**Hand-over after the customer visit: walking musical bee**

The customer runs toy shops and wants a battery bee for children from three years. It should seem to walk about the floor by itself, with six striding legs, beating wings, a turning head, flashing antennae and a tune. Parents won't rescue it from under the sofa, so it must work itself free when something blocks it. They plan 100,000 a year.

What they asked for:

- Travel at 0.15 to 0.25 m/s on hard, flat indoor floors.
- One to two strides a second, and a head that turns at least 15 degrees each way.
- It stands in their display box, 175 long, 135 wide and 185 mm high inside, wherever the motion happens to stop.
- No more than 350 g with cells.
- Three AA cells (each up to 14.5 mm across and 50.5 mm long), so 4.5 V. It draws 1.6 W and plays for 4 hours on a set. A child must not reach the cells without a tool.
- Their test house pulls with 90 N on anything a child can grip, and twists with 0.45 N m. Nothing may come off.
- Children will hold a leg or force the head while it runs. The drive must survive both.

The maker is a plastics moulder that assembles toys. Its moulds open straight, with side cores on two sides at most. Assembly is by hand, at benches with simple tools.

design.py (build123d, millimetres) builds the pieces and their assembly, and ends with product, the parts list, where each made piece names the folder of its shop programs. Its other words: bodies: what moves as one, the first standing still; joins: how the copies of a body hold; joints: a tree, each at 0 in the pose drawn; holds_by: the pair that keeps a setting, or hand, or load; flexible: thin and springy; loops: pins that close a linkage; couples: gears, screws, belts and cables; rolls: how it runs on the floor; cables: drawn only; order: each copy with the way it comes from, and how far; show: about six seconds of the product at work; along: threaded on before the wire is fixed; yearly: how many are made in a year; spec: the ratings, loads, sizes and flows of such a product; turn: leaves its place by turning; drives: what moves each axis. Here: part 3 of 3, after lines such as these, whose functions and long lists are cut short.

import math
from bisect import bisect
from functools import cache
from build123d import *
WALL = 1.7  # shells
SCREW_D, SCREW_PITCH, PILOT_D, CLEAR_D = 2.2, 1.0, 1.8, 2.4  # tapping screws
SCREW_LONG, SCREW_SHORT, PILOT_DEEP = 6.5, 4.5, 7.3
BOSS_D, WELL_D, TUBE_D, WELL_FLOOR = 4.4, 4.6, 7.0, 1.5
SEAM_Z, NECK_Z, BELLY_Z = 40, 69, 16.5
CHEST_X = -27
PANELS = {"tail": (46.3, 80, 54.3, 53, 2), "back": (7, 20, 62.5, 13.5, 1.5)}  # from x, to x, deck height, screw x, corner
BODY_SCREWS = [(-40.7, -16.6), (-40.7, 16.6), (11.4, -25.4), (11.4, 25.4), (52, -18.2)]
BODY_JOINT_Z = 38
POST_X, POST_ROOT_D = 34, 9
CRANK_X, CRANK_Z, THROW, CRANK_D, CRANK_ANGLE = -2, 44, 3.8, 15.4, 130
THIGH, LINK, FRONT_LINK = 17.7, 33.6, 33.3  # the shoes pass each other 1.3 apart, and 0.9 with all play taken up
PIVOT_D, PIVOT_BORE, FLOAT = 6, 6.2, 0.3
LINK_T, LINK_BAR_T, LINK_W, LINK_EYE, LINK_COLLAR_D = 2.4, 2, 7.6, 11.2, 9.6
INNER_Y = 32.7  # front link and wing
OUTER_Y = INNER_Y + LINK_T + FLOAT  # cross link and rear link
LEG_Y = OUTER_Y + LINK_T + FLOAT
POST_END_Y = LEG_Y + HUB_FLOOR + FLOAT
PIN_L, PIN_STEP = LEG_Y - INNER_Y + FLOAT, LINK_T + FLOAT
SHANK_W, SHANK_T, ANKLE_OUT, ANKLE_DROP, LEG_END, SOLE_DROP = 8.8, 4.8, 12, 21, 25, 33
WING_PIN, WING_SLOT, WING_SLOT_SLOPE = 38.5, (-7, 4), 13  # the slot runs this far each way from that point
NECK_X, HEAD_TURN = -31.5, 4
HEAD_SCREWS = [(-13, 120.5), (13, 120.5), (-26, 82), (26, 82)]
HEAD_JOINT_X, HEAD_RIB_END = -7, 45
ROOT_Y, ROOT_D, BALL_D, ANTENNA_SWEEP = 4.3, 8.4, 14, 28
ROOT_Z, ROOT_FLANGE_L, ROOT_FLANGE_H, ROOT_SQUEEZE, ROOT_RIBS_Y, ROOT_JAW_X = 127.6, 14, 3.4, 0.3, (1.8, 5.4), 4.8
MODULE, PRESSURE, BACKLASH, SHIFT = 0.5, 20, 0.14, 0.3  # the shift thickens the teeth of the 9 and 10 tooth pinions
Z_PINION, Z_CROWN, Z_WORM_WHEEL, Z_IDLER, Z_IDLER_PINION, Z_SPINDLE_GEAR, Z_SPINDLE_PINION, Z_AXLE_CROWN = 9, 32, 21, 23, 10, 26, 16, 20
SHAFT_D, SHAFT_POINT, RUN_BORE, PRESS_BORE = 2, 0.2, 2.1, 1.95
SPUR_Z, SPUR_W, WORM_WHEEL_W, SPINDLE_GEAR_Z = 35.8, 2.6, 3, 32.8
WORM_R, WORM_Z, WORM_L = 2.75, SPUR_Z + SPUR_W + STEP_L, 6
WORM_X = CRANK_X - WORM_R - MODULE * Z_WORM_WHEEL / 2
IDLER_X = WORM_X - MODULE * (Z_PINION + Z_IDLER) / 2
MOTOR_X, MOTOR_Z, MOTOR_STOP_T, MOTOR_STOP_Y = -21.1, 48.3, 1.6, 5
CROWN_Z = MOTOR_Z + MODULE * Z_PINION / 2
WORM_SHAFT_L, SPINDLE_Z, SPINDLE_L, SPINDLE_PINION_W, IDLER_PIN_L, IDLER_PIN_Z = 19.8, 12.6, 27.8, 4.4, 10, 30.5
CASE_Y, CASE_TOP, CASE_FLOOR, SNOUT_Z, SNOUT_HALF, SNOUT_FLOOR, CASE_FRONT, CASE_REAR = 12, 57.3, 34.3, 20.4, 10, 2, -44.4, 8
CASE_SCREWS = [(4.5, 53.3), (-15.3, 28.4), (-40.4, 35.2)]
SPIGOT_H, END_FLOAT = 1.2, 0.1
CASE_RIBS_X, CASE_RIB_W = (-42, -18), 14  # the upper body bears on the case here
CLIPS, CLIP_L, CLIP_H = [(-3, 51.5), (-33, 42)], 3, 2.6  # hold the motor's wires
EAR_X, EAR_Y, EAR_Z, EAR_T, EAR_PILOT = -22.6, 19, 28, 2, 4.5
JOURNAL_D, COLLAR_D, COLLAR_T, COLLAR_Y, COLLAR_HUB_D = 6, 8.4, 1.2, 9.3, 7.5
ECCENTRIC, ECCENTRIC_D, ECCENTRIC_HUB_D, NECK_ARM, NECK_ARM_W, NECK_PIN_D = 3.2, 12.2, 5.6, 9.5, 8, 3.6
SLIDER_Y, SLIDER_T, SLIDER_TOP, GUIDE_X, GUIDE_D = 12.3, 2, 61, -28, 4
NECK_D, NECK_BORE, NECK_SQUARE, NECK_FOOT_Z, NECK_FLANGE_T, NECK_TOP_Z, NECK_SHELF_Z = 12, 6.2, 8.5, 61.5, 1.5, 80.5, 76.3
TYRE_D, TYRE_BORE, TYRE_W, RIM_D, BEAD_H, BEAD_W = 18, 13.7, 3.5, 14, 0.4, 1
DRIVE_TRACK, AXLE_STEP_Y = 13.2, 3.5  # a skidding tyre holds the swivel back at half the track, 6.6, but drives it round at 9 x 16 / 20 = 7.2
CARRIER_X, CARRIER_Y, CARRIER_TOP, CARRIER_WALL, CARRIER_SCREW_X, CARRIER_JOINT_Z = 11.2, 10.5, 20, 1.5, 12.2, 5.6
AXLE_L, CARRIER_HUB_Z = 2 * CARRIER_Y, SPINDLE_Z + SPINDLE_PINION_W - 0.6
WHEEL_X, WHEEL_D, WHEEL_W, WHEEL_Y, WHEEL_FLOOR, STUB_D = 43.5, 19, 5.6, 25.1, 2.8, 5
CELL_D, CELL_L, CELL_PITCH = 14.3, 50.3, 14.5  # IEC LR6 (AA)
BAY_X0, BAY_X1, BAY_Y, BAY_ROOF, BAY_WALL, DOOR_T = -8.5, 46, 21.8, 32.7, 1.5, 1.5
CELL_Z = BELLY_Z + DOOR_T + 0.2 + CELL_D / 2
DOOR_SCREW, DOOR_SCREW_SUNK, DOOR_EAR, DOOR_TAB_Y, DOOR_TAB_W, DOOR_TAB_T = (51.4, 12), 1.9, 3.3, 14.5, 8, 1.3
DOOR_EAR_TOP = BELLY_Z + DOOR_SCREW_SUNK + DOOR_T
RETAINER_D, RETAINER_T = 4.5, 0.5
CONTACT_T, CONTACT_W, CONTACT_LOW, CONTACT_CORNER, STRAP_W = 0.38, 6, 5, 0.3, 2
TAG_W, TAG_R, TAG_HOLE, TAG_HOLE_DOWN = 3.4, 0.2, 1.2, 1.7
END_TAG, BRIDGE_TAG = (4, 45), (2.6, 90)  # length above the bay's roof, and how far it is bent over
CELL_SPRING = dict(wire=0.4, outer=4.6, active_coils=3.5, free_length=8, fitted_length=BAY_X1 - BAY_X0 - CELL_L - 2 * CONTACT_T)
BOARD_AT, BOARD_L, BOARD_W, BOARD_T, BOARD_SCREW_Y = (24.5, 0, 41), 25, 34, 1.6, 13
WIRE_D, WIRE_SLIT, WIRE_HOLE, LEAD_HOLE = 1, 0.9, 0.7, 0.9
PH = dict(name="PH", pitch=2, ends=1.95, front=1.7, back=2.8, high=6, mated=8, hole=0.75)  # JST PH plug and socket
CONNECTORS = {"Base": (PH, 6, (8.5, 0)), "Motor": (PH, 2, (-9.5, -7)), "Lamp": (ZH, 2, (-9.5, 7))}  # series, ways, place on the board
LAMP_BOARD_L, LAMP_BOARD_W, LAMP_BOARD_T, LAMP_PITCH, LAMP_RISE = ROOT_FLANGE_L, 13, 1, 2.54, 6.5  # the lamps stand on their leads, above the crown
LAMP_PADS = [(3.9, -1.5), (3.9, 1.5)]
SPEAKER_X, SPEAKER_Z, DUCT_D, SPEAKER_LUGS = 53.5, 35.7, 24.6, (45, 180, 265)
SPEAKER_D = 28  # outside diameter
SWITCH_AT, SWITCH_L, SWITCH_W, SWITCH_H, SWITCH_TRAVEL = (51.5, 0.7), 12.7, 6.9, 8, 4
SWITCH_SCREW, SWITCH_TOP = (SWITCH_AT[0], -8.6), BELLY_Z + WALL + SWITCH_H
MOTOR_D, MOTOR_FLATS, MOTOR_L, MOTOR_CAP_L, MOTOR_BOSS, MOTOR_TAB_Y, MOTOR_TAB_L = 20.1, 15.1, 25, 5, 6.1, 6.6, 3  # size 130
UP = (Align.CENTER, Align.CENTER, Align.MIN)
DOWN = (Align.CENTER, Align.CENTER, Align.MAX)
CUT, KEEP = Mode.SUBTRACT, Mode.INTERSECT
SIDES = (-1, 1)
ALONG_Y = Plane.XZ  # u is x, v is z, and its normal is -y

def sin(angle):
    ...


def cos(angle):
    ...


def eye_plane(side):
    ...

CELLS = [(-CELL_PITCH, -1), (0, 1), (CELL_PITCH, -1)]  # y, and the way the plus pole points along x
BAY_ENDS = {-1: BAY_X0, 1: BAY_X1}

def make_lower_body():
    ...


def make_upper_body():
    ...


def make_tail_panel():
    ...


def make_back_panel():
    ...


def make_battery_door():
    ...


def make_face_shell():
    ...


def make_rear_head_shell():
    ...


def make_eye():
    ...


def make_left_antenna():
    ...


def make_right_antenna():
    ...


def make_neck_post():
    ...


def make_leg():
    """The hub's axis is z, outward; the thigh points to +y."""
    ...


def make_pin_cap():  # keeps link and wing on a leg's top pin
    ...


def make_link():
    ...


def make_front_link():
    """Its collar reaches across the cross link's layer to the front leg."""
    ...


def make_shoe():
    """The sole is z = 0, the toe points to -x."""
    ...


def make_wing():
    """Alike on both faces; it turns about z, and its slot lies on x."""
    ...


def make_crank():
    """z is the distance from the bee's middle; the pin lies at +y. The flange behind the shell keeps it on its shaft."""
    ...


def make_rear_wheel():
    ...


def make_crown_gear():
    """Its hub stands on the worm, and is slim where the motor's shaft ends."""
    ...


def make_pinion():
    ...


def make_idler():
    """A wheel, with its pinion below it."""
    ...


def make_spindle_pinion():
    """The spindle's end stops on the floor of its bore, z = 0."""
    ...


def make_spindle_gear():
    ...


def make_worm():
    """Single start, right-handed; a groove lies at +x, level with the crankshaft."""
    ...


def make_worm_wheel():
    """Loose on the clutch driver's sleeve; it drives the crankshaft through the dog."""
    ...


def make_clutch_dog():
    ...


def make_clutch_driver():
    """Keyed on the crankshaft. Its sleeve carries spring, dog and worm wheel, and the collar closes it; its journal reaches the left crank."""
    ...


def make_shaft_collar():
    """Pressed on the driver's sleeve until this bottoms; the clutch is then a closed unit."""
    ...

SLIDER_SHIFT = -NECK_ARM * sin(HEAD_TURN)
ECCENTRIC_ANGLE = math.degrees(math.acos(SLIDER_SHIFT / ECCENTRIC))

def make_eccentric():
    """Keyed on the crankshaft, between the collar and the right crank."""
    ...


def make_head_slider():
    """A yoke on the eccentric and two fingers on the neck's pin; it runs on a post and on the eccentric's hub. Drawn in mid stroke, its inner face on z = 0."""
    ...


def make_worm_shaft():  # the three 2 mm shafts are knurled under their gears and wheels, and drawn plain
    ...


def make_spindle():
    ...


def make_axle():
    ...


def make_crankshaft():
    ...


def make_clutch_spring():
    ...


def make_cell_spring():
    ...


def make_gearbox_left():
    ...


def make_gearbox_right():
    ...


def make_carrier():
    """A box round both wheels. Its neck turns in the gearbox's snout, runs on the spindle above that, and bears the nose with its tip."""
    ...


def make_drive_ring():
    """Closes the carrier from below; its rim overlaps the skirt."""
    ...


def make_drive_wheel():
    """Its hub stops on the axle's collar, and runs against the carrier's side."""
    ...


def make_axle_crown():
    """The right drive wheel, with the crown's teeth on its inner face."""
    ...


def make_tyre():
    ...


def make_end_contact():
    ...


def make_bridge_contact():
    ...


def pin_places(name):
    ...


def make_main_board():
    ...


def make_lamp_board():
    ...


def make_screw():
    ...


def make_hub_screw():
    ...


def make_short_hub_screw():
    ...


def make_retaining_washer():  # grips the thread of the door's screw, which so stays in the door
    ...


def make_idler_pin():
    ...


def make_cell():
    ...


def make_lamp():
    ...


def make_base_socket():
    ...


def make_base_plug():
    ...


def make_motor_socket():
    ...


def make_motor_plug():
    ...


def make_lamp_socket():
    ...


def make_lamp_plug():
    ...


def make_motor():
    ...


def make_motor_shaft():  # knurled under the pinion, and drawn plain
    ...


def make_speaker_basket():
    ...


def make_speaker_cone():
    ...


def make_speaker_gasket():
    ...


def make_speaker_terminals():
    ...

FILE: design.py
def make_switch():
    with BuildPart() as switch:
        Box(SWITCH_L, SWITCH_W, SWITCH_H, align=UP)
        with Locations((0, 0, SWITCH_H)):
            Box(2 * SWITCH_TRAVEL + 0.2, 3.2, 2, mode=CUT)
        with Locations(*[(x, 0, 0) for x in (-4.7, 0, 4.7)]):
            Box(1.2, 0.4, 3.2, align=DOWN)
    return switch.part


def make_switch_lever():
    with BuildPart() as lever:
        with Locations((-SWITCH_TRAVEL / 2, 0, SWITCH_H - 0.95)):
            Box(4, 3, 4.95, align=UP)
    return lever.part


# ---------------------------------------------------------------- the pose
def meet(a, ra, b, rb):
    """The upper point that lies ra from a and rb from b."""
    d = math.dist(a, b)
    ux, uz, along = (b[0] - a[0]) / d, (b[1] - a[1]) / d, (ra * ra - rb * rb + d * d) / (2 * d)
    across = math.copysign(math.sqrt(ra * ra - along * along), ux)
    return a[0] + along * ux - across * uz, a[1] + along * uz + across * ux


def pivots(side, turn=0):
    angle = CRANK_ANGLE + turn + 180 * (side > 0)
    front, rear, pin = (-POST_X, SEAM_Z), (POST_X, SEAM_Z), (CRANK_X + THROW * cos(angle), CRANK_Z + THROW * sin(angle))
    return {"crank": (CRANK_X, CRANK_Z), "front": front, "middle": pin, "rear": rear, "front top": meet(front, THIGH, pin, FRONT_LINK), "middle top": meet(front, LINK, pin, THIGH), "rear top": meet(rear, THIGH, pin, LINK)}

PIVOTS = {side: pivots(side) for side in SIDES}
LEGS = ("front", "middle", "rear")
LINKS = {"front link": ("middle", "front top", INNER_Y), "cross link": ("front", "middle top", OUTER_Y), "rear link": ("middle", "rear top", OUTER_Y)}


def point(side, name, y):
    x, z = PIVOTS[side][name]
    return Vector(x, side * y, z)


def aimed(side, start, to, y):
    """At a pivot, z outward and y toward another pivot."""
    way, out = (point(side, to, y) - point(side, start, y)).normalized(), Vector(0, side, 0)
    return Plane(point(side, start, y), way.cross(out), out).location


def facing(at, way):
    return Plane(at, z_dir=way).location


def wing_lift(reach):
    """How far the sloping slot turns the wing up from the line between its two pins."""
    return math.degrees(math.asin(WING_PIN * sin(WING_SLOT_SLOPE) / reach)) - WING_SLOT_SLOPE


def wing_place(side):
    start = point(side, "middle top", INNER_Y + LINK_T * (side > 0))
    reach = point(side, "rear top", 0) - point(side, "middle top", 0)
    return Plane(start, reach, (0, -1, 0)).location * Rot(0, 0, wing_lift(reach.length))


def shoe_place(side, leg):
    return aimed(side, leg, leg + " top", LEG_Y) * Plane((0, -SOLE_DROP, ANKLE_OUT), (-side, 0, 0), (0, 1, 0)).location


def contact_place(end, y):
    return Plane((BAY_ENDS[end], y, CELL_Z), (0, -end, 0), (-end, 0, 0)).location


def cell_spring_place(y, plus):
    return facing((BAY_ENDS[-plus] + plus * CONTACT_T, y, CELL_Z), (plus, 0, 0))


HEAD_AT = Pos(NECK_X, 0, 0) * Rot(0, 0, HEAD_TURN)
SWIVEL_AT = Pos(CHEST_X, 0, 0)
CRANK_AT = {side: aimed(side, "crank", "middle", 0) for side in SIDES}
MOTOR_AT = Plane((MOTOR_X, 0, MOTOR_Z), (0, 1, 0), (1, 0, 0)).location
CONNECTOR_AT = {name: Pos(*BOARD_AT) * Pos(*place, BOARD_T) for name, (_, _, place) in CONNECTORS.items()}
SWITCH_PLACE = Plane((*SWITCH_AT, SWITCH_TOP), (0, 1, 0), (0, 0, -1)).location
SPEAKER_AT = Plane((SPEAKER_X, 0, SPEAKER_Z), (0, 1, 0), (0, 0, -1)).location
AXLE_Z = TYRE_D / 2
WORM_TURN = 180 + Z_WORM_WHEEL * (CRANK_ANGLE - 90) % 360

if __name__ == "__main__":
    leg, link, front_link, shoe, wing, eye, crank, pinion = make_leg(), make_link(), make_front_link(), make_shoe(), make_wing(), make_eye(), make_crank(), make_pinion()
    pin_cap, rear_wheel, tyre, cell, cell_spring, lamp = make_pin_cap(), make_rear_wheel(), make_tyre(), make_cell(), make_cell_spring(), make_lamp()
    end_contact, bridge_contact, plain_screw, hub_screw, short_screw = make_end_contact(), make_bridge_contact(), make_screw(), make_hub_screw(), make_short_hub_screw()
    wheel_places = [Plane((CHEST_X, side * (DRIVE_TRACK - TYRE_W) / 2, AXLE_Z), (0, 0, 1), (0, side, 0)).location for side in SIDES]
    assembly = Compound(children=[
        Location() * make_lower_body(),  # Lower body-1
        Location() * make_upper_body(),  # Upper body-1
        Location() * make_tail_panel(),  # Tail panel-1
        Location() * make_back_panel(),  # Back panel-1
        Location() * make_battery_door(),  # Battery door-1
        HEAD_AT * make_face_shell(),  # Face shell-1
        HEAD_AT * make_rear_head_shell(),  # Rear head shell-1
        *[HEAD_AT * eye_plane(side).location * Rot(0, 0, 180 * (side > 0)) * eye for side in SIDES],  # Eye
        HEAD_AT * make_left_antenna(),  # Left antenna-1
        HEAD_AT * make_right_antenna(),  # Right antenna-1
        HEAD_AT * make_neck_post(),  # Neck post-1
        HEAD_AT * Pos(0, 0, ROOT_Z - LAMP_BOARD_T) * make_lamp_board(),  # Lamp board-1
        *[HEAD_AT * Pos(0, side * ROOT_Y, ROOT_Z + LAMP_RISE) * lamp for side in SIDES],  # Lamp
        *[aimed(side, name, name + " top", LEG_Y) * leg for side in SIDES for name in LEGS],  # Leg
        *[facing(point(side, name + " top", LEG_Y - PIN_L), (0, side, 0)) * pin_cap for side in SIDES for name in LEGS],  # Pin cap
        *[shoe_place(side, name) * shoe for side in SIDES for name in LEGS],  # Shoe
        *[aimed(side, *LINKS["front link"]) * front_link for side in SIDES],  # Front link
        *[aimed(side, *LINKS[name]) * link for side in SIDES for name in ("cross link", "rear link")],  # Link
        *[wing_place(side) * wing for side in SIDES],  # Wing
        *[CRANK_AT[side] * crank for side in SIDES],  # Crank
        *[facing((WHEEL_X, side * WHEEL_Y, WHEEL_D / 2), (0, side, 0)) * rear_wheel for side in SIDES],  # Rear wheel
        Location() * make_gearbox_left(),  # Gearbox left-1
        Location() * make_gearbox_right(),  # Gearbox right-1
        MOTOR_AT * make_motor(),  # Motor-1
        MOTOR_AT * make_motor_shaft(),  # Motor shaft-1
        MOTOR_AT * Pos(0, 0, 1.9) * Rot(0, 0, 90) * pinion,  # Pinion-1
        Pos(WORM_X, 0, SPUR_Z + SPUR_W) * Rot(0, 180, 0) * pinion,  # Pinion-2
        Pos(WORM_X, 0, SPUR_Z) * make_worm_shaft(),  # Worm shaft-1
        Pos(WORM_X, 0, WORM_Z) * Rot(0, 0, WORM_TURN) * make_worm(),  # Worm-1
        Pos(WORM_X, 0, CROWN_Z) * Rot(180, 0, 0) * make_crown_gear(),  # Crown gear-1
        Pos(IDLER_X, 0, IDLER_PIN_Z) * make_idler_pin(),  # Idler pin-1
        Pos(IDLER_X, 0, SPUR_Z) * Rot(0, 0, 180) * make_idler(),  # Idler-1
        Pos(CHEST_X, 0, SPINDLE_GEAR_Z) * Rot(0, 0, 180 / Z_SPINDLE_GEAR) * make_spindle_gear(),  # Spindle gear-1
        Pos(CHEST_X, 0, SPINDLE_Z) * make_spindle(),  # Spindle-1
        Pos(CHEST_X, 0, SPINDLE_Z) * make_spindle_pinion(),  # Spindle pinion-1
        CRANK_AT[1] * make_crankshaft(),  # Crankshaft-1
        CRANK_AT[1] * make_worm_wheel(),  # Worm wheel-1
        CRANK_AT[1] * make_clutch_dog(),  # Clutch dog-1
        CRANK_AT[1] * Pos(0, 0, -COLLAR_Y) * make_clutch_spring(),  # Clutch spring-1
        CRANK_AT[1] * make_clutch_driver(),  # Clutch driver-1
        CRANK_AT[1] * make_shaft_collar(),  # Shaft collar-1
        Plane((CRANK_X, SLIDER_Y, CRANK_Z), (-sin(ECCENTRIC_ANGLE), 0, cos(ECCENTRIC_ANGLE)), (0, 1, 0)).location * make_eccentric(),  # Eccentric-1
        Pos(SLIDER_SHIFT, SLIDER_Y, 0) * ALONG_Y.location * make_head_slider(),  # Head slider-1
        SWIVEL_AT * make_carrier(),  # Carrier-1
        SWIVEL_AT * make_drive_ring(),  # Drive ring-1
        facing((CHEST_X, -AXLE_L / 2, AXLE_Z), (0, 1, 0)) * make_axle(),  # Axle-1
        wheel_places[0] * make_drive_wheel(),  # Drive wheel-1
        wheel_places[1] * make_axle_crown(),  # Axle crown-1
        *[place * tyre for place in wheel_places],  # Tyre
        *[contact_place(end, end * CELL_PITCH) * end_contact for end in SIDES],  # End contact
        *[contact_place(end, -end * CELL_PITCH / 2) * bridge_contact for end in SIDES],  # Bridge contact
        *[cell_spring_place(y, plus) * cell_spring for y, plus in CELLS],  # Cell spring
        *[cell_spring_place(y, plus) * Pos(0, 0, CELL_SPRING["fitted_length"]) * cell for y, plus in CELLS],  # Cell
        Pos(*BOARD_AT) * make_main_board(),  # Main board-1
        CONNECTOR_AT["Base"] * make_base_socket(),  # Base socket-1
        CONNECTOR_AT["Base"] * make_base_plug(),  # Base plug-1
        CONNECTOR_AT["Motor"] * make_motor_socket(),  # Motor socket-1
        CONNECTOR_AT["Motor"] * make_motor_plug(),  # Motor plug-1
        CONNECTOR_AT["Lamp"] * make_lamp_socket(),  # Lamp socket-1
        CONNECTOR_AT["Lamp"] * make_lamp_plug(),  # Lamp plug-1
        SPEAKER_AT * make_speaker_basket(),  # Speaker basket-1
        SPEAKER_AT * make_speaker_cone(),  # Speaker cone-1
        SPEAKER_AT * make_speaker_gasket(),  # Speaker gasket-1
        SPEAKER_AT * make_speaker_terminals(),  # Speaker terminals-1
        SWITCH_PLACE * make_switch(),  # Switch-1
        SWITCH_PLACE * make_switch_lever(),  # Switch lever-1
        *[facing(point(side, name, POST_END_Y), (0, side, 0)) * hub_screw for side in SIDES for name in LEGS],  # Hub screw
        *[Pos(EAR_X, side * EAR_Y, EAR_Z + EAR_T) * hub_screw for side in SIDES],  # Hub screw
        Pos(*SWITCH_SCREW, SWITCH_TOP) * hub_screw,  # Hub screw-9
        *[facing((WHEEL_X, side * (WHEEL_Y + WHEEL_FLOOR + FLOAT), WHEEL_D / 2), (0, side, 0)) * short_screw for side in SIDES],  # Short hub screw
        facing((GUIDE_X, SLIDER_Y + SLIDER_T + 0.2, CRANK_Z), (0, 1, 0)) * short_screw,  # Short hub screw-3
        *[facing((x, -SPIGOT_H - WELL_FLOOR, z), (0, -1, 0)) * plain_screw for x, z in CASE_SCREWS],  # Screw
        *[facing((x, y, BODY_JOINT_Z - WELL_FLOOR), (0, 0, -1)) * plain_screw for x, y in BODY_SCREWS],  # Screw
        *[HEAD_AT * facing((HEAD_JOINT_X + WELL_FLOOR, y, z), (1, 0, 0)) * plain_screw for y, z in HEAD_SCREWS],  # Screw
        *[facing((x, 0, deck - WALL), (0, 0, -1)) * plain_screw for _, _, deck, x, _ in PANELS.values()],  # Screw
        *[Pos(BOARD_AT[0], side * BOARD_SCREW_Y, BOARD_AT[2] + BOARD_T) * plain_screw for side in SIDES],  # Screw
        *[facing((CHEST_X + side * CARRIER_SCREW_X, 0, CARRIER_JOINT_Z - WELL_FLOOR), (0, 0, -1)) * plain_screw for side in SIDES],  # Screw
        facing((*DOOR_SCREW, BELLY_Z + DOOR_SCREW_SUNK), (0, 0, -1)) * plain_screw,  # Screw-19
        Pos(*DOOR_SCREW, DOOR_EAR_TOP) * make_retaining_washer(),  # Retaining washer-1
    ])


# ---------------------------------------------------------------- the product
SIDE_NAMES = {-1: "left", 1: "right"}
ACROSS, UPRIGHT, LENGTHWISE = [0, -1, 0], [0, 0, 1], [1, 0, 0]
MOTOR = "small brushed DC motor 130, 6 V, 12500 rpm, knurled shaft"
SPEAKER = "small loudspeaker 28 x 5, 8 ohm, 0.5 W"
SWITCH = "slide switch SPDT, 12.7 x 6.9, 4 mm travel, lever 4"
ORANGE, TEAL, WHITE, BLACK, NATURAL = "#f9700f plastic", "#0b9b93 plastic", "#efece4 plastic", "#161616 plastic", "#f4f1e6 plastic"
ACETAL = "acetal (POM)"


def copies(name, *numbers):
    return [f"{name}-{n}" for n in numbers]


def on_side(side, name, k=0, count=1):
    """The k-th of the count copies that each side has."""
    return f"{name}-{k + 1 + count * (side > 0)}"


def made(material, finish, *names, **more):
    return {name: {"folder": name.lower().replace(" ", "_"), "material": material, "finish": finish, **more} for name in names}


def washer_screw(length):
    return {"bought": f"washer head tapping screw {SCREW_D} x {length}", "material": "steel", "finish": "nickel", "threads": [{"male": True, "d": SCREW_D, "pitch": -SCREW_PITCH, "from": [0, 0, 0], "to": [0, 0, -length]}]}


def connector(name, part):
    series, ways, _ = CONNECTORS[name]
    return {"bought": f"JST {series['name']} {part}, {ways} ways, keyed, {2 if series is PH else 1} A", "material": "PA6", "finish": NATURAL}


def links_of(side):
    return [on_side(side, "Front link"), on_side(side, "Link", 0, 2), on_side(side, "Link", 1, 2)]


def hinge(name, on, at, axis, **more):
    return {"name": name, "type": "hinge", "on": on, "moves": name, "at": list(at), "axis": axis, **more}


def swing(side, start, end):
    """How far a member turns either way in one turn of the crank; the wing's turn counts from its leg."""
    def heading(p, a, b):
        return math.degrees(math.atan2(p[b][1] - p[a][1], p[b][0] - p[a][0]))
    poses = [pivots(side, step) for step in range(0, 360, 5)]
    turns = [heading(p, start, end) + (wing_lift(math.dist(p[start], p[end])) - heading(p, "middle", start) if start == "middle top" else 0) for p in poses]
    return [math.floor(min(turns) - turns[0]), math.ceil(max(turns) - turns[0])]


def linkage(side):
    """Bodies, joints and loops of one side's three legs, three links and wing."""
    n, at = SIDE_NAMES[side], lambda pivot, y: list(point(side, pivot, y + LINK_T / 2))
    carrier = {"front": "frame", "middle": "crank", "rear": "frame"}
    bodies = {f"{n} {leg} leg": [on_side(side, part, k, 3) for part in ("Leg", "Shoe", "Pin cap")] for k, leg in enumerate(LEGS)}
    bodies |= {f"{n} {link}": [copy] for link, copy in zip(LINKS, links_of(side))} | {f"{n} wing": [on_side(side, "Wing")]}
    joints = [hinge(f"{n} {leg} leg", carrier[leg], at(leg, LEG_Y), ACROSS) for leg in LEGS]
    joints += [hinge(f"{n} {link}", carrier[start], at(start, y), ACROSS) for link, (start, _, y) in LINKS.items()]
    joints.append(hinge(f"{n} wing", f"{n} middle leg", at("middle top", INNER_Y), ACROSS))
    loops = [{"between": [f"{n} {link}", f"{n} {end.split()[0]} leg"], "at": at(end, y), "axis": ACROSS} for link, (_, end, y) in LINKS.items()]
    rockers = {"front leg": ("front", "front top"), "rear leg": ("rear", "rear top"), "cross link": ("front", "middle top"), "wing": ("middle top", "rear top")}
    for joint in joints:
        if member := rockers.get(joint["name"].removeprefix(n + " ")):
            joint["range"] = swing(side, *member)
    slot = Plane(wing_place(side) * Rot(0, 0, WING_SLOT_SLOPE)).x_dir
    loops.append({"between": [f"{n} wing", f"{n} rear leg"], "type": "slot", "at": at("rear top", INNER_Y), "axis": ACROSS, "along": list(slot)})
    return bodies, joints, loops


def put(what, way, travel):
    return {"put": [what] if isinstance(what, str) else what, "from": way, "travel": travel}


def group(name, first, *steps):
    return {"group": name, "steps": [{"put": [first] if isinstance(first, str) else first}, *steps]}


def leg_set(side):
    """Links and legs go on one by one, from the inner layer out; only the rear leg brings its link and the wing along. Caps close the other two top pins from the open body."""
    n, out, inward, (front_link, cross_link, rear_link) = SIDE_NAMES[side], [0, side, 0], [0, -side, 0], links_of(side)
    caps, screws = ([on_side(side, name, k, 3) for k in range(3)] for name in ("Pin cap", "Hub screw"))

    def shod(k, *more):
        down = (point(side, LEGS[k], 0) - point(side, LEGS[k] + " top", 0)).normalized()
        return [group(f"{n} {LEGS[k]} leg", on_side(side, "Leg", k, 3), put(on_side(side, "Shoe", k, 3), list(down), 10), *more), put(f"@{n} {LEGS[k]} leg", out, 25), put(screws[k], out, 15)]
    return [put(front_link, out, 15), *shod(2, put(rear_link, inward, 15), put(on_side(side, "Wing"), inward, 15), put(caps[2], inward, 8)), put(cross_link, out, 15),
            *shod(1), put(caps[1], inward, 8), *shod(0), put(caps[0], inward, 8)]


def rolled(unit, pitch_x, angle, clear):
    """A shaft drops into its half seats while its gear rolls into mesh, about their pitch point."""
    return {"put": [unit], "turn": {"at": [pitch_x, 0, SPUR_Z], "axis": UPRIGHT, "angle": angle}, "path": [[*clear, 0], [0, -30, 0]]}


def wire(colour, *stations):
    """Each station is a place and a direction, on the frame unless it names a body."""
    return {"d": WIRE_D, "finish": f"{colour} plastic", "through": [[body[0] if body else "frame", list(at), list(way)] for at, way, *body in stations]}


def pin(name, k):
    """Where the k-th wire leaves a plug."""
    x, y = pin_places(name)[k]
    return BOARD_AT[0] + x, y, BOARD_AT[2] + BOARD_T + CONNECTORS[name][0]["mated"]


def plugged(colour, k, *stations):
    """A wire of the base's harness, which arches over into its plug."""
    x, y, z = pin("Base", k)
    way = (Vector(x, y) - Vector(*stations[-1][0][:2])).normalized()
    return wire(colour, *stations, ((x - 4 * way.X, y - 4 * way.Y, z + 4), tuple(way)), ((x, y, z), DOWNWARD))


def in_head(x, y, z):
    return tuple((HEAD_AT * Pos(x, y, z)).position)


def clipped(k):
    """The k-th wire in the gearbox's clips."""
    return [((x, -CASE_Y - (k + 0.6) * WIRE_D, z), FORWARD) for x, z in CLIPS]


def lamp_wire(colour, k):
    """A loop over the board lets the top be lifted aside; slits in the upper body and in the neck post grip the wire on both sides of the hinge."""
    y, z, slit = pin("Lamp", k)[1], CASE_TOP + CLIP_H - (k + 0.1) * WIRE_D, NECK_TOP_Z - (1.9 - k) * WIRE_D
    x = -(1 + k * WIRE_D)
    return wire(colour, (pin("Lamp", k), UPWARD), ((19, y + 2, 52), (1, 0.5, 0)), ((24, y + 4, 51.5), REARWARD), ((28, y + 4, 55), UPWARD), ((24, y + 3, 58.3), FORWARD), ((12, y, 58.6), FORWARD), ((-2, y / 2, z), FORWARD),
                ((CASE_RIBS_X[1] + 3, 0, z), FORWARD), ((NECK_X + 4, 0, z), FORWARD), ((NECK_X + x, 0, NECK_FOOT_Z + 3), UPWARD),
                (in_head(x, 0, slit - 4), UPWARD, "head"), (in_head(NECK_BORE / 2, 0, slit), HEAD_WAY, "head"), (in_head(NECK_D / 2 + 1, 0, slit), HEAD_WAY, "head"),
                (in_head(14 - k, LAMP_PADS[k][1], 92), UPWARD, "head"), (in_head(*LAMP_PADS[k], ROOT_Z - LAMP_BOARD_T), UPWARD, "head"))


UPWARD, DOWNWARD, FORWARD, REARWARD, LEFTWARD, RIGHTWARD = [0, 0, 1], [0, 0, -1], [-1, 0, 0], [1, 0, 0], [0, -1, 0], [0, 1, 0]
TAG_REACH = END_TAG[0] - TAG_HOLE_DOWN
TAG_IN, TAG_Z = CONTACT_T + TAG_REACH * sin(END_TAG[1]), BAY_ROOF + BAY_WALL + TAG_REACH * cos(END_TAG[1])
PIN_Z, TAB, NOTCH_Z = SWITCH_TOP + 3.2, (MOTOR_X - MOTOR_L - MOTOR_TAB_L / 2, MOTOR_Z - 1), SPEAKER_Z - WIRE_D / 2 - 0.05
LINKAGES = [linkage(side) for side in SIDES]
HEAD_SWING = math.ceil(math.degrees(math.asin(ECCENTRIC / NECK_ARM)))
HEAD_WAY = [cos(HEAD_TURN), sin(HEAD_TURN), 0]
FACE_WAY = [-v for v in HEAD_WAY]

product = {
    "name": "Walking musical bee",
    "yearly": 100000,
    "pieces": {
        **made("ABS", ORANGE, "Lower body", "Upper body", "Battery door", "Face shell", "Rear head shell", "Rear wheel"),
        **made("ABS", WHITE, "Tail panel", "Back panel", "Eye", "Leg", "Link", "Front link", "Pin cap"),
        **made("ABS", TEAL, "Shoe", "Wing"),
        **made("ABS", BLACK, "Gearbox left", "Gearbox right", "Drive ring"),
        **made(ACETAL, BLACK, "Carrier"),
        **made("silicone", "translucent #ffa866", "Left antenna", "Right antenna"),  # 70 Shore A
        **made(ACETAL, NATURAL, "Crank", "Neck post", "Pinion", "Worm", "Spindle gear", "Spindle pinion", "Clutch dog", "Clutch driver", "Shaft collar", "Eccentric"),
        **made("PA6", NATURAL, "Crown gear", "Idler", "Worm wheel", "Axle crown", "Drive wheel", "Head slider"),
        **made("rubber", "black rubber", "Tyre"),
        **made("cold-heading steel C10C", "steel", "Worm shaft", "Spindle", "Axle"),
        **made("steel C45", "steel", "Crankshaft"),
        **made("spring steel", "steel", "Clutch spring"),
        **made("spring steel", "nickel", "Cell spring"),
        **made("steel DC01", "nickel", "End contact", "Bridge contact", set=True),
        **made("FR4", "green plastic", "Main board", "Lamp board"),
        "Motor": {"bought": MOTOR, "material": "steel", "finish": "zinc steel", "grams": 16.6},
        "Motor shaft": {"bought": MOTOR, "material": "steel", "finish": "steel", "grams": 0.27},
        "Speaker basket": {"bought": SPEAKER, "material": "zinc steel", "finish": "zinc steel", "grams": 5.2},
        "Speaker cone": {"bought": SPEAKER, "material": "paper or polyester film", "finish": "black", "grams": 0.16, "flexible": True},
        "Speaker gasket": {"bought": SPEAKER, "material": "grey board", "finish": "grey", "grams": 0.08},
        "Speaker terminals": {"bought": SPEAKER, "material": "epoxy board with solder pads", "finish": "green", "grams": 0.03},
        "Switch": {"bought": SWITCH, "material": "zinc steel", "finish": "zinc steel", "grams": 1.54},
        "Switch lever": {"bought": SWITCH, "material": "pom", "finish": BLACK, "grams": 0.3},
        "Lamp": {"bought": "LED 3 mm, flashing red and blue, 3 V 20 mA", "material": "epoxy", "finish": "clear", "grams": 0.15},
        **{f"{name} {part}": connector(name, part) for name in CONNECTORS for part in ("socket", "plug")},
        "Cell": {"bought": "CELL AA", "grams": 23},
        "Idler pin": {"bought": f"ISO2338 {SHAFT_D}x{IDLER_PIN_L}"},
        "Screw": {"bought": f"TAPPING {SCREW_D}x{SCREW_LONG}"},
        "Hub screw": washer_screw(SCREW_LONG),
        "Short hub screw": washer_screw(SCREW_SHORT),
        "Retaining washer": {"bought": f"nylon retaining washer for {SCREW_D} screws, {RETAINER_D} x {RETAINER_T}", "material": "PA6", "finish": NATURAL},
    },
    "bodies": {
        "frame": ["Lower body-1"],
        "crank": ["Crankshaft-1", "Worm wheel-1", "Clutch dog-1", "Clutch spring-1", "Clutch driver-1", "Shaft collar-1", "Eccentric-1", *copies("Crank", 1, 2), *copies("Hub screw", 2, 5)],
        "worm": ["Worm shaft-1", "Worm-1", "Crown gear-1", "Pinion-2"],
        "rotor": ["Motor shaft-1", "Pinion-1"],
        "idler": ["Idler-1"],
        "spindle": ["Spindle-1", "Spindle gear-1", "Spindle pinion-1"],
        "swivel": ["Carrier-1", "Drive ring-1", *copies("Screw", 17, 18)],
        "axle": ["Axle-1", "Axle crown-1", "Drive wheel-1", *copies("Tyre", 1, 2)],
        "slider": ["Head slider-1"],
        "head": ["Face shell-1", "Rear head shell-1", "Neck post-1", "Left antenna-1", "Right antenna-1", "Lamp board-1", *copies("Eye", 1, 2), *copies("Lamp", 1, 2), *copies("Screw", 9, 10, 11, 12)],
        "switch": ["Switch lever-1"],
        **{f"{n} wheel": [on_side(side, "Rear wheel")] for side, n in SIDE_NAMES.items()},
        **LINKAGES[0][0], **LINKAGES[1][0],
    },
    "joins": [
        ["Pinion-1", "Motor shaft-1", "press"],
        *[[gear, "Worm shaft-1", "press"] for gear in ("Pinion-2", "Worm-1", "Crown gear-1")],
        *[[gear, "Spindle-1", "press"] for gear in ("Spindle gear-1", "Spindle pinion-1")],
        *[[hub, "Axle-1", "press"] for hub in ("Axle crown-1", "Drive wheel-1")],
        *[[hub, "Crankshaft-1", "press"] for hub in copies("Crank", 1, 2)],
        ["Shaft collar-1", "Clutch driver-1", "press"],
        ["Tyre-1", "Drive wheel-1", "press"], ["Tyre-2", "Axle crown-1", "press"],
        *[[f"{part}-{n}", f"Leg-{n}", "glue"] for part in ("Shoe", "Pin cap") for n in range(1, 7)],
        *[[plate, "Lower body-1", "stake"] for plate in (*copies("End contact", 1, 2), *copies("Bridge contact", 1, 2))],  # by a tag that is bent over
        *[[f"Cell spring-{n}", plate, "solder"] for n, plate in enumerate(("Bridge contact-2", "Bridge contact-1", "End contact-2"), 1)],
        *[[lamp, "Lamp board-1", "solder"] for lamp in copies("Lamp", 1, 2)],
        *[[f"{name} socket-1", "Main board-1", "solder"] for name in CONNECTORS],
        *[[f"{name} plug-1", f"{name} socket-1", "press"] for name in CONNECTORS],
        *[[unit, "Lower body-1", "glue"] for unit in ("Speaker gasket-1", "Switch-1")],  # hot melt
    ],
    "joints": [
        hinge("crank", "frame", (CRANK_X, 0, CRANK_Z), ACROSS),
        hinge("worm", "frame", (WORM_X, 0, WORM_Z), UPRIGHT),
        hinge("rotor", "frame", (MOTOR_X, 0, MOTOR_Z), LENGTHWISE),
        hinge("idler", "frame", (IDLER_X, 0, SPUR_Z), UPRIGHT),
        hinge("swivel", "frame", (CHEST_X, 0, SNOUT_Z), UPRIGHT),
        hinge("spindle", "frame", (CHEST_X, 0, SNOUT_Z), UPRIGHT),
        hinge("axle", "swivel", (CHEST_X, 0, AXLE_Z), ACROSS),
        {"name": "slider", "type": "slide", "on": "frame", "moves": "slider", "at": [GUIDE_X, SLIDER_Y + SLIDER_T / 2, CRANK_Z], "axis": LENGTHWISE, "range": [-ECCENTRIC - SLIDER_SHIFT, ECCENTRIC - SLIDER_SHIFT]},
        hinge("head", "frame", (NECK_X, 0, NECK_Z), UPRIGHT, range=[-HEAD_SWING - HEAD_TURN, HEAD_SWING - HEAD_TURN]),
        {"name": "switch", "type": "slide", "on": "frame", "moves": "switch", "at": [*SWITCH_AT, BELLY_Z + WALL], "axis": RIGHTWARD, "range": [0, SWITCH_TRAVEL], "holds_by": ["Switch-1", "Switch lever-1"]},
        *[hinge(f"{n} wheel", "frame", (WHEEL_X, side * WHEEL_Y, WHEEL_D / 2), ACROSS) for side, n in SIDE_NAMES.items()],
        *LINKAGES[0][1], *LINKAGES[1][1],
    ],
    "loops": [
        *LINKAGES[0][2], *LINKAGES[1][2],
        {"between": ["slider", "crank"], "type": "slot", "at": [CRANK_X + SLIDER_SHIFT, SLIDER_Y + SLIDER_T / 2, CRANK_Z + ECCENTRIC * sin(ECCENTRIC_ANGLE)], "axis": ACROSS, "along": UPRIGHT},
        {"between": ["slider", "head"], "type": "slot", "at": list(in_head(0, NECK_ARM, SLIDER_TOP - 1)), "axis": UPRIGHT, "along": RIGHTWARD},
    ],
    "couples": [
        {"follows": "worm", "drive": "crank", "ratio": Z_WORM_WHEEL, "between": ["Worm-1", "Worm wheel-1"]},
        {"follows": "rotor", "drive": "worm", "ratio": Z_CROWN / Z_PINION, "between": ["Pinion-1", "Crown gear-1"]},
        {"follows": "idler", "drive": "worm", "ratio": -Z_PINION / Z_IDLER, "between": ["Idler-1", "Pinion-2"]},
        {"follows": "spindle", "drive": "idler", "ratio": -Z_IDLER_PINION / Z_SPINDLE_GEAR, "between": ["Spindle gear-1", "Idler-1"]},
        {"follows": "axle", "drive": "spindle", "ratio": Z_SPINDLE_PINION / Z_AXLE_CROWN, "between": ["Axle crown-1", "Spindle pinion-1"]},
    ],
    # The motor (6 ohms, 4 mN m an ampere above 0.1 A) turns 6000 rpm at its fuse's 0.25 A and gives 0.6 mN m: 0.1 for the wheels, and the rest through 74.7 : 1 at 40 %.
    # The clutch sets the peak: 45 N mm dry, and 22 once grease reaches it. Both tyres skidding at a wall take 0.85 mN m through 29.5 : 1, of 1.6 at stall on half-used cells.
    "drives": [{"joint": "crank", "by": ["Motor-1", "Motor shaft-1"], "rated": 0.015, "peak": 0.045, "speed": 480}],
    "rolls": {"along": FORWARD, "wheels": [["axle", *copies("Tyre", 1, 2)], ["left wheel", "Rear wheel-1"], ["right wheel", "Rear wheel-2"]], "driven_by": "axle"},
    # One rail: three AA cells, 4.5 V, 0.35 A running, through a 0.75 A resettable fuse and the slide switch, which stops everything. Cells, switch and speaker share the base plug (2 A).
    # The motor (red and blue, motor plug) has a resettable fuse of its own that holds 0.25 A and trips by 0.5 A; stalled, it draws 0.63 A.
    # The sound chip drives the speaker (yellow) through a transistor and 10 ohms. The lamps (green and white, lamp plug) flash by themselves, on the switched rail, at 18 mA each.
    "cables": [
        plugged("red", 0, ((BAY_X0 + TAG_IN, -CELL_PITCH, TAG_Z), REARWARD), ((9, -16, TAG_Z), (1, -0.3, 0)), ((26, -19, 38), (1, 0, 0.3)), ((32, -18.5, 45), (0, 0.2, 1))),
        *[plugged("red", k, ((SWITCH_AT[0], SWITCH_AT[1] + y, PIN_Z), UPWARD), ((SWITCH_AT[0] + x, 9, NOTCH_Z - 0.6), (0, 1, 0.3)), ((SWITCH_AT[0] + x, DUCT_D / 2, NOTCH_Z), RIGHTWARD), ((SWITCH_AT[0] + x, SPEAKER_D / 2 + 0.5, NOTCH_Z), RIGHTWARD),
                  ((SWITCH_AT[0] + x - 2, 18.5, 40), (-0.5, 0, 1)), ((46, 10 + y / 2, 49), (-0.3, -1, 0.5))) for k, x, y in ((1, 0.5, 0), (2, -0.5, 4.7))],
        *[plugged("yellow", k, ((SPEAKER_X - 8.9, y, SPEAKER_Z + 3.9), UPWARD)) for k, y in ((3, -1.35), (4, 1.35))],
        plugged("black", 5, ((BAY_X1 - TAG_IN, CELL_PITCH, TAG_Z), (-1, 0, 1)), ((40, CELL_PITCH, 44), UPWARD)),
        wire("red", (pin("Motor", 0), UPWARD), ((12, -11, 54.5), (-1, -1, 0)), *clipped(1), ((-43.5, -13.6, 42), FORWARD), ((-47, -10, 42.5), (-0.5, 1, 0.5)), ((TAB[0], -MOTOR_TAB_Y, TAB[1]), UPWARD)),
        wire("blue", (pin("Motor", 1), UPWARD), ((11.5, -10, 55.5), (-1, -1, 0)), *clipped(0), ((-43, -12.6, 40.8), FORWARD), ((-49, -5, 39), RIGHTWARD), ((-49, 3, 39.5), RIGHTWARD), ((TAB[0], MOTOR_TAB_Y, TAB[1]), UPWARD)),
        lamp_wire("green", 0), lamp_wire("white", 1),
    ],
    # The right half of the case lies open side up and takes one unit at a time; one arm steadies the swivel while the other closes the case. Gears and journals are greased first.
    # Each lead is soldered to its own unit. The lamps' plug is dropped through the neck before the head is closed, and goes into its socket with the top held beside the base.
    "order": [
        group("motor", ["Motor-1", "Motor shaft-1"], put("Pinion-1", REARWARD, 12)),
        group("worm", "Worm shaft-1", put("Pinion-2", DOWNWARD, 6), put("Worm-1", UPWARD, 20), put("Crown gear-1", UPWARD, 12)),
        group("idler", "Idler pin-1", put("Idler-1", UPWARD, 12)),
        group("spindle", "Spindle-1", put("Spindle gear-1", UPWARD, 12)),
        group("swivel", "Carrier-1", put("@spindle", UPWARD, 25), put("Spindle pinion-1", DOWNWARD, 20)),
        group("clutch", "Clutch driver-1", *[put(part, RIGHTWARD, 20) for part in ("Clutch spring-1", "Clutch dog-1", "Worm wheel-1", "Shaft collar-1")]),
        group("crankshaft", "Crankshaft-1", put("Crank-1", LEFTWARD, 18)),

        group("gearbox", "Gearbox right-1", put("@motor", LEFTWARD, 30), rolled("@worm", WORM_X - MODULE * Z_CROWN / 2, -11, (2.8, 0)), rolled("@idler", WORM_X - MODULE * Z_PINION / 2, 12, (-1.5, -0.8)),
              rolled("@swivel", CHEST_X + MODULE * Z_SPINDLE_GEAR / 2, 16, (-1.5, -0.8)), put("@clutch", LEFTWARD, 30), put("Gearbox left-1", LEFTWARD, 30), put(copies("Screw", 1, 2, 3), LEFTWARD, 20),
              put("@crankshaft", LEFTWARD, 55), put("Eccentric-1", RIGHTWARD, 25), put("Head slider-1", RIGHTWARD, 30), put("Short hub screw-3", RIGHTWARD, 10), put("Crank-2", RIGHTWARD, 18)),
        group("axle", "Axle-1", put("Drive wheel-1", LEFTWARD, 10), put("Axle crown-1", RIGHTWARD, 10), *[put(on_side(side, "Tyre"), [0, side, 0], 10) for side in SIDES]),
        group("board", "Main board-1", put([f"{name} socket-1" for name in CONNECTORS], UPWARD, 6)),
        group("lamps", "Lamp board-1", put(copies("Lamp", 1, 2), UPWARD, 6), put("Left antenna-1", UPWARD, 40), put("Right antenna-1", UPWARD, 40)),
        group("top", "Upper body-1", put(["Tail panel-1", "Back panel-1"], UPWARD, 20), put(copies("Screw", 13, 14), DOWNWARD, 30), put("Neck post-1", DOWNWARD, 45), put("Rear head shell-1", HEAD_WAY, 25),
              put(copies("Eye", 1, 2), FACE_WAY, 30), put("@lamps", FACE_WAY, 30), put("Face shell-1", FACE_WAY, 35), put(copies("Screw", 9, 10, 11, 12), HEAD_WAY, 55)),
        group("front bridge", "Bridge contact-1", put("Cell spring-2", REARWARD, 5)),
        group("rear bridge", "Bridge contact-2", put("Cell spring-1", FORWARD, 5)),
        group("minus", "End contact-2", put("Cell spring-3", FORWARD, 5)),
        {"put": ["Lower body-1"]},
        *[put(part, DOWNWARD, 30) for part in ("End contact-1", "@front bridge", "@rear bridge", "@minus")],
        put(["Switch-1", "Switch lever-1"], UPWARD, 35), put("Hub screw-9", UPWARD, 25), put([f"Speaker {part}-1" for part in ("basket", "cone", "gasket", "terminals")], UPWARD, 15),
        put("@board", UPWARD, 10), put(copies("Screw", 15, 16), UPWARD, 10),
        put("@gearbox", UPWARD, 50), put(copies("Hub screw", 7, 8), UPWARD, 40), put([f"{name} plug-1" for name in CONNECTORS], UPWARD, 10),
        *[put(on_side(side, part), [0, side, 0], 15) for part in ("Rear wheel", "Short hub screw") for side in SIDES],
        *leg_set(-1), *leg_set(1),
        put("@top", UPWARD, 40), put(copies("Screw", 4, 5, 6, 7, 8), DOWNWARD, 45),
        put("@axle", DOWNWARD, 20), put("Drive ring-1", DOWNWARD, 15), put(copies("Screw", 17, 18), DOWNWARD, 12),
        *[put(cell, DOWNWARD, 35) for cell in copies("Cell", 1, 2, 3)],
        group("door", "Battery door-1", put("Retaining washer-1", UPWARD, 4)),
        {"put": ["@door"], "turn": {"at": [BAY_X0 - BAY_WALL, 0, BELLY_Z + WALL], "axis": RIGHTWARD, "angle": 15}, "path": [[1.6 * cos(15), 0, -1.6 * sin(15)], [0, 0, -4], [6, 0, -15]]},
        put("Screw-19", DOWNWARD, 20),
    ],
    "show": [
        {"move": {"switch": SWITCH_TRAVEL}, "seconds": 0.3},
        {"light": True, "seconds": 0.3},
        {"move": {"crank": 720}, "seconds": 2.2, "steady": True},
        {"move": {"swivel": 360}, "seconds": 1},
        {"move": {"crank": 1440}, "seconds": 2.2, "steady": True},
    ],
    "spec": {"size": [155, 120, 165], "grams": 300, "volts": 4.5, "watts": 1.6, "run_hours": 4,  # mass, power and running time are estimates
             "loads": [{"on": "Shoe-1", "newtons": 90, "way": DOWNWARD}, {"on": "Left antenna-1", "newtons": 90, "way": UPWARD}]},
}
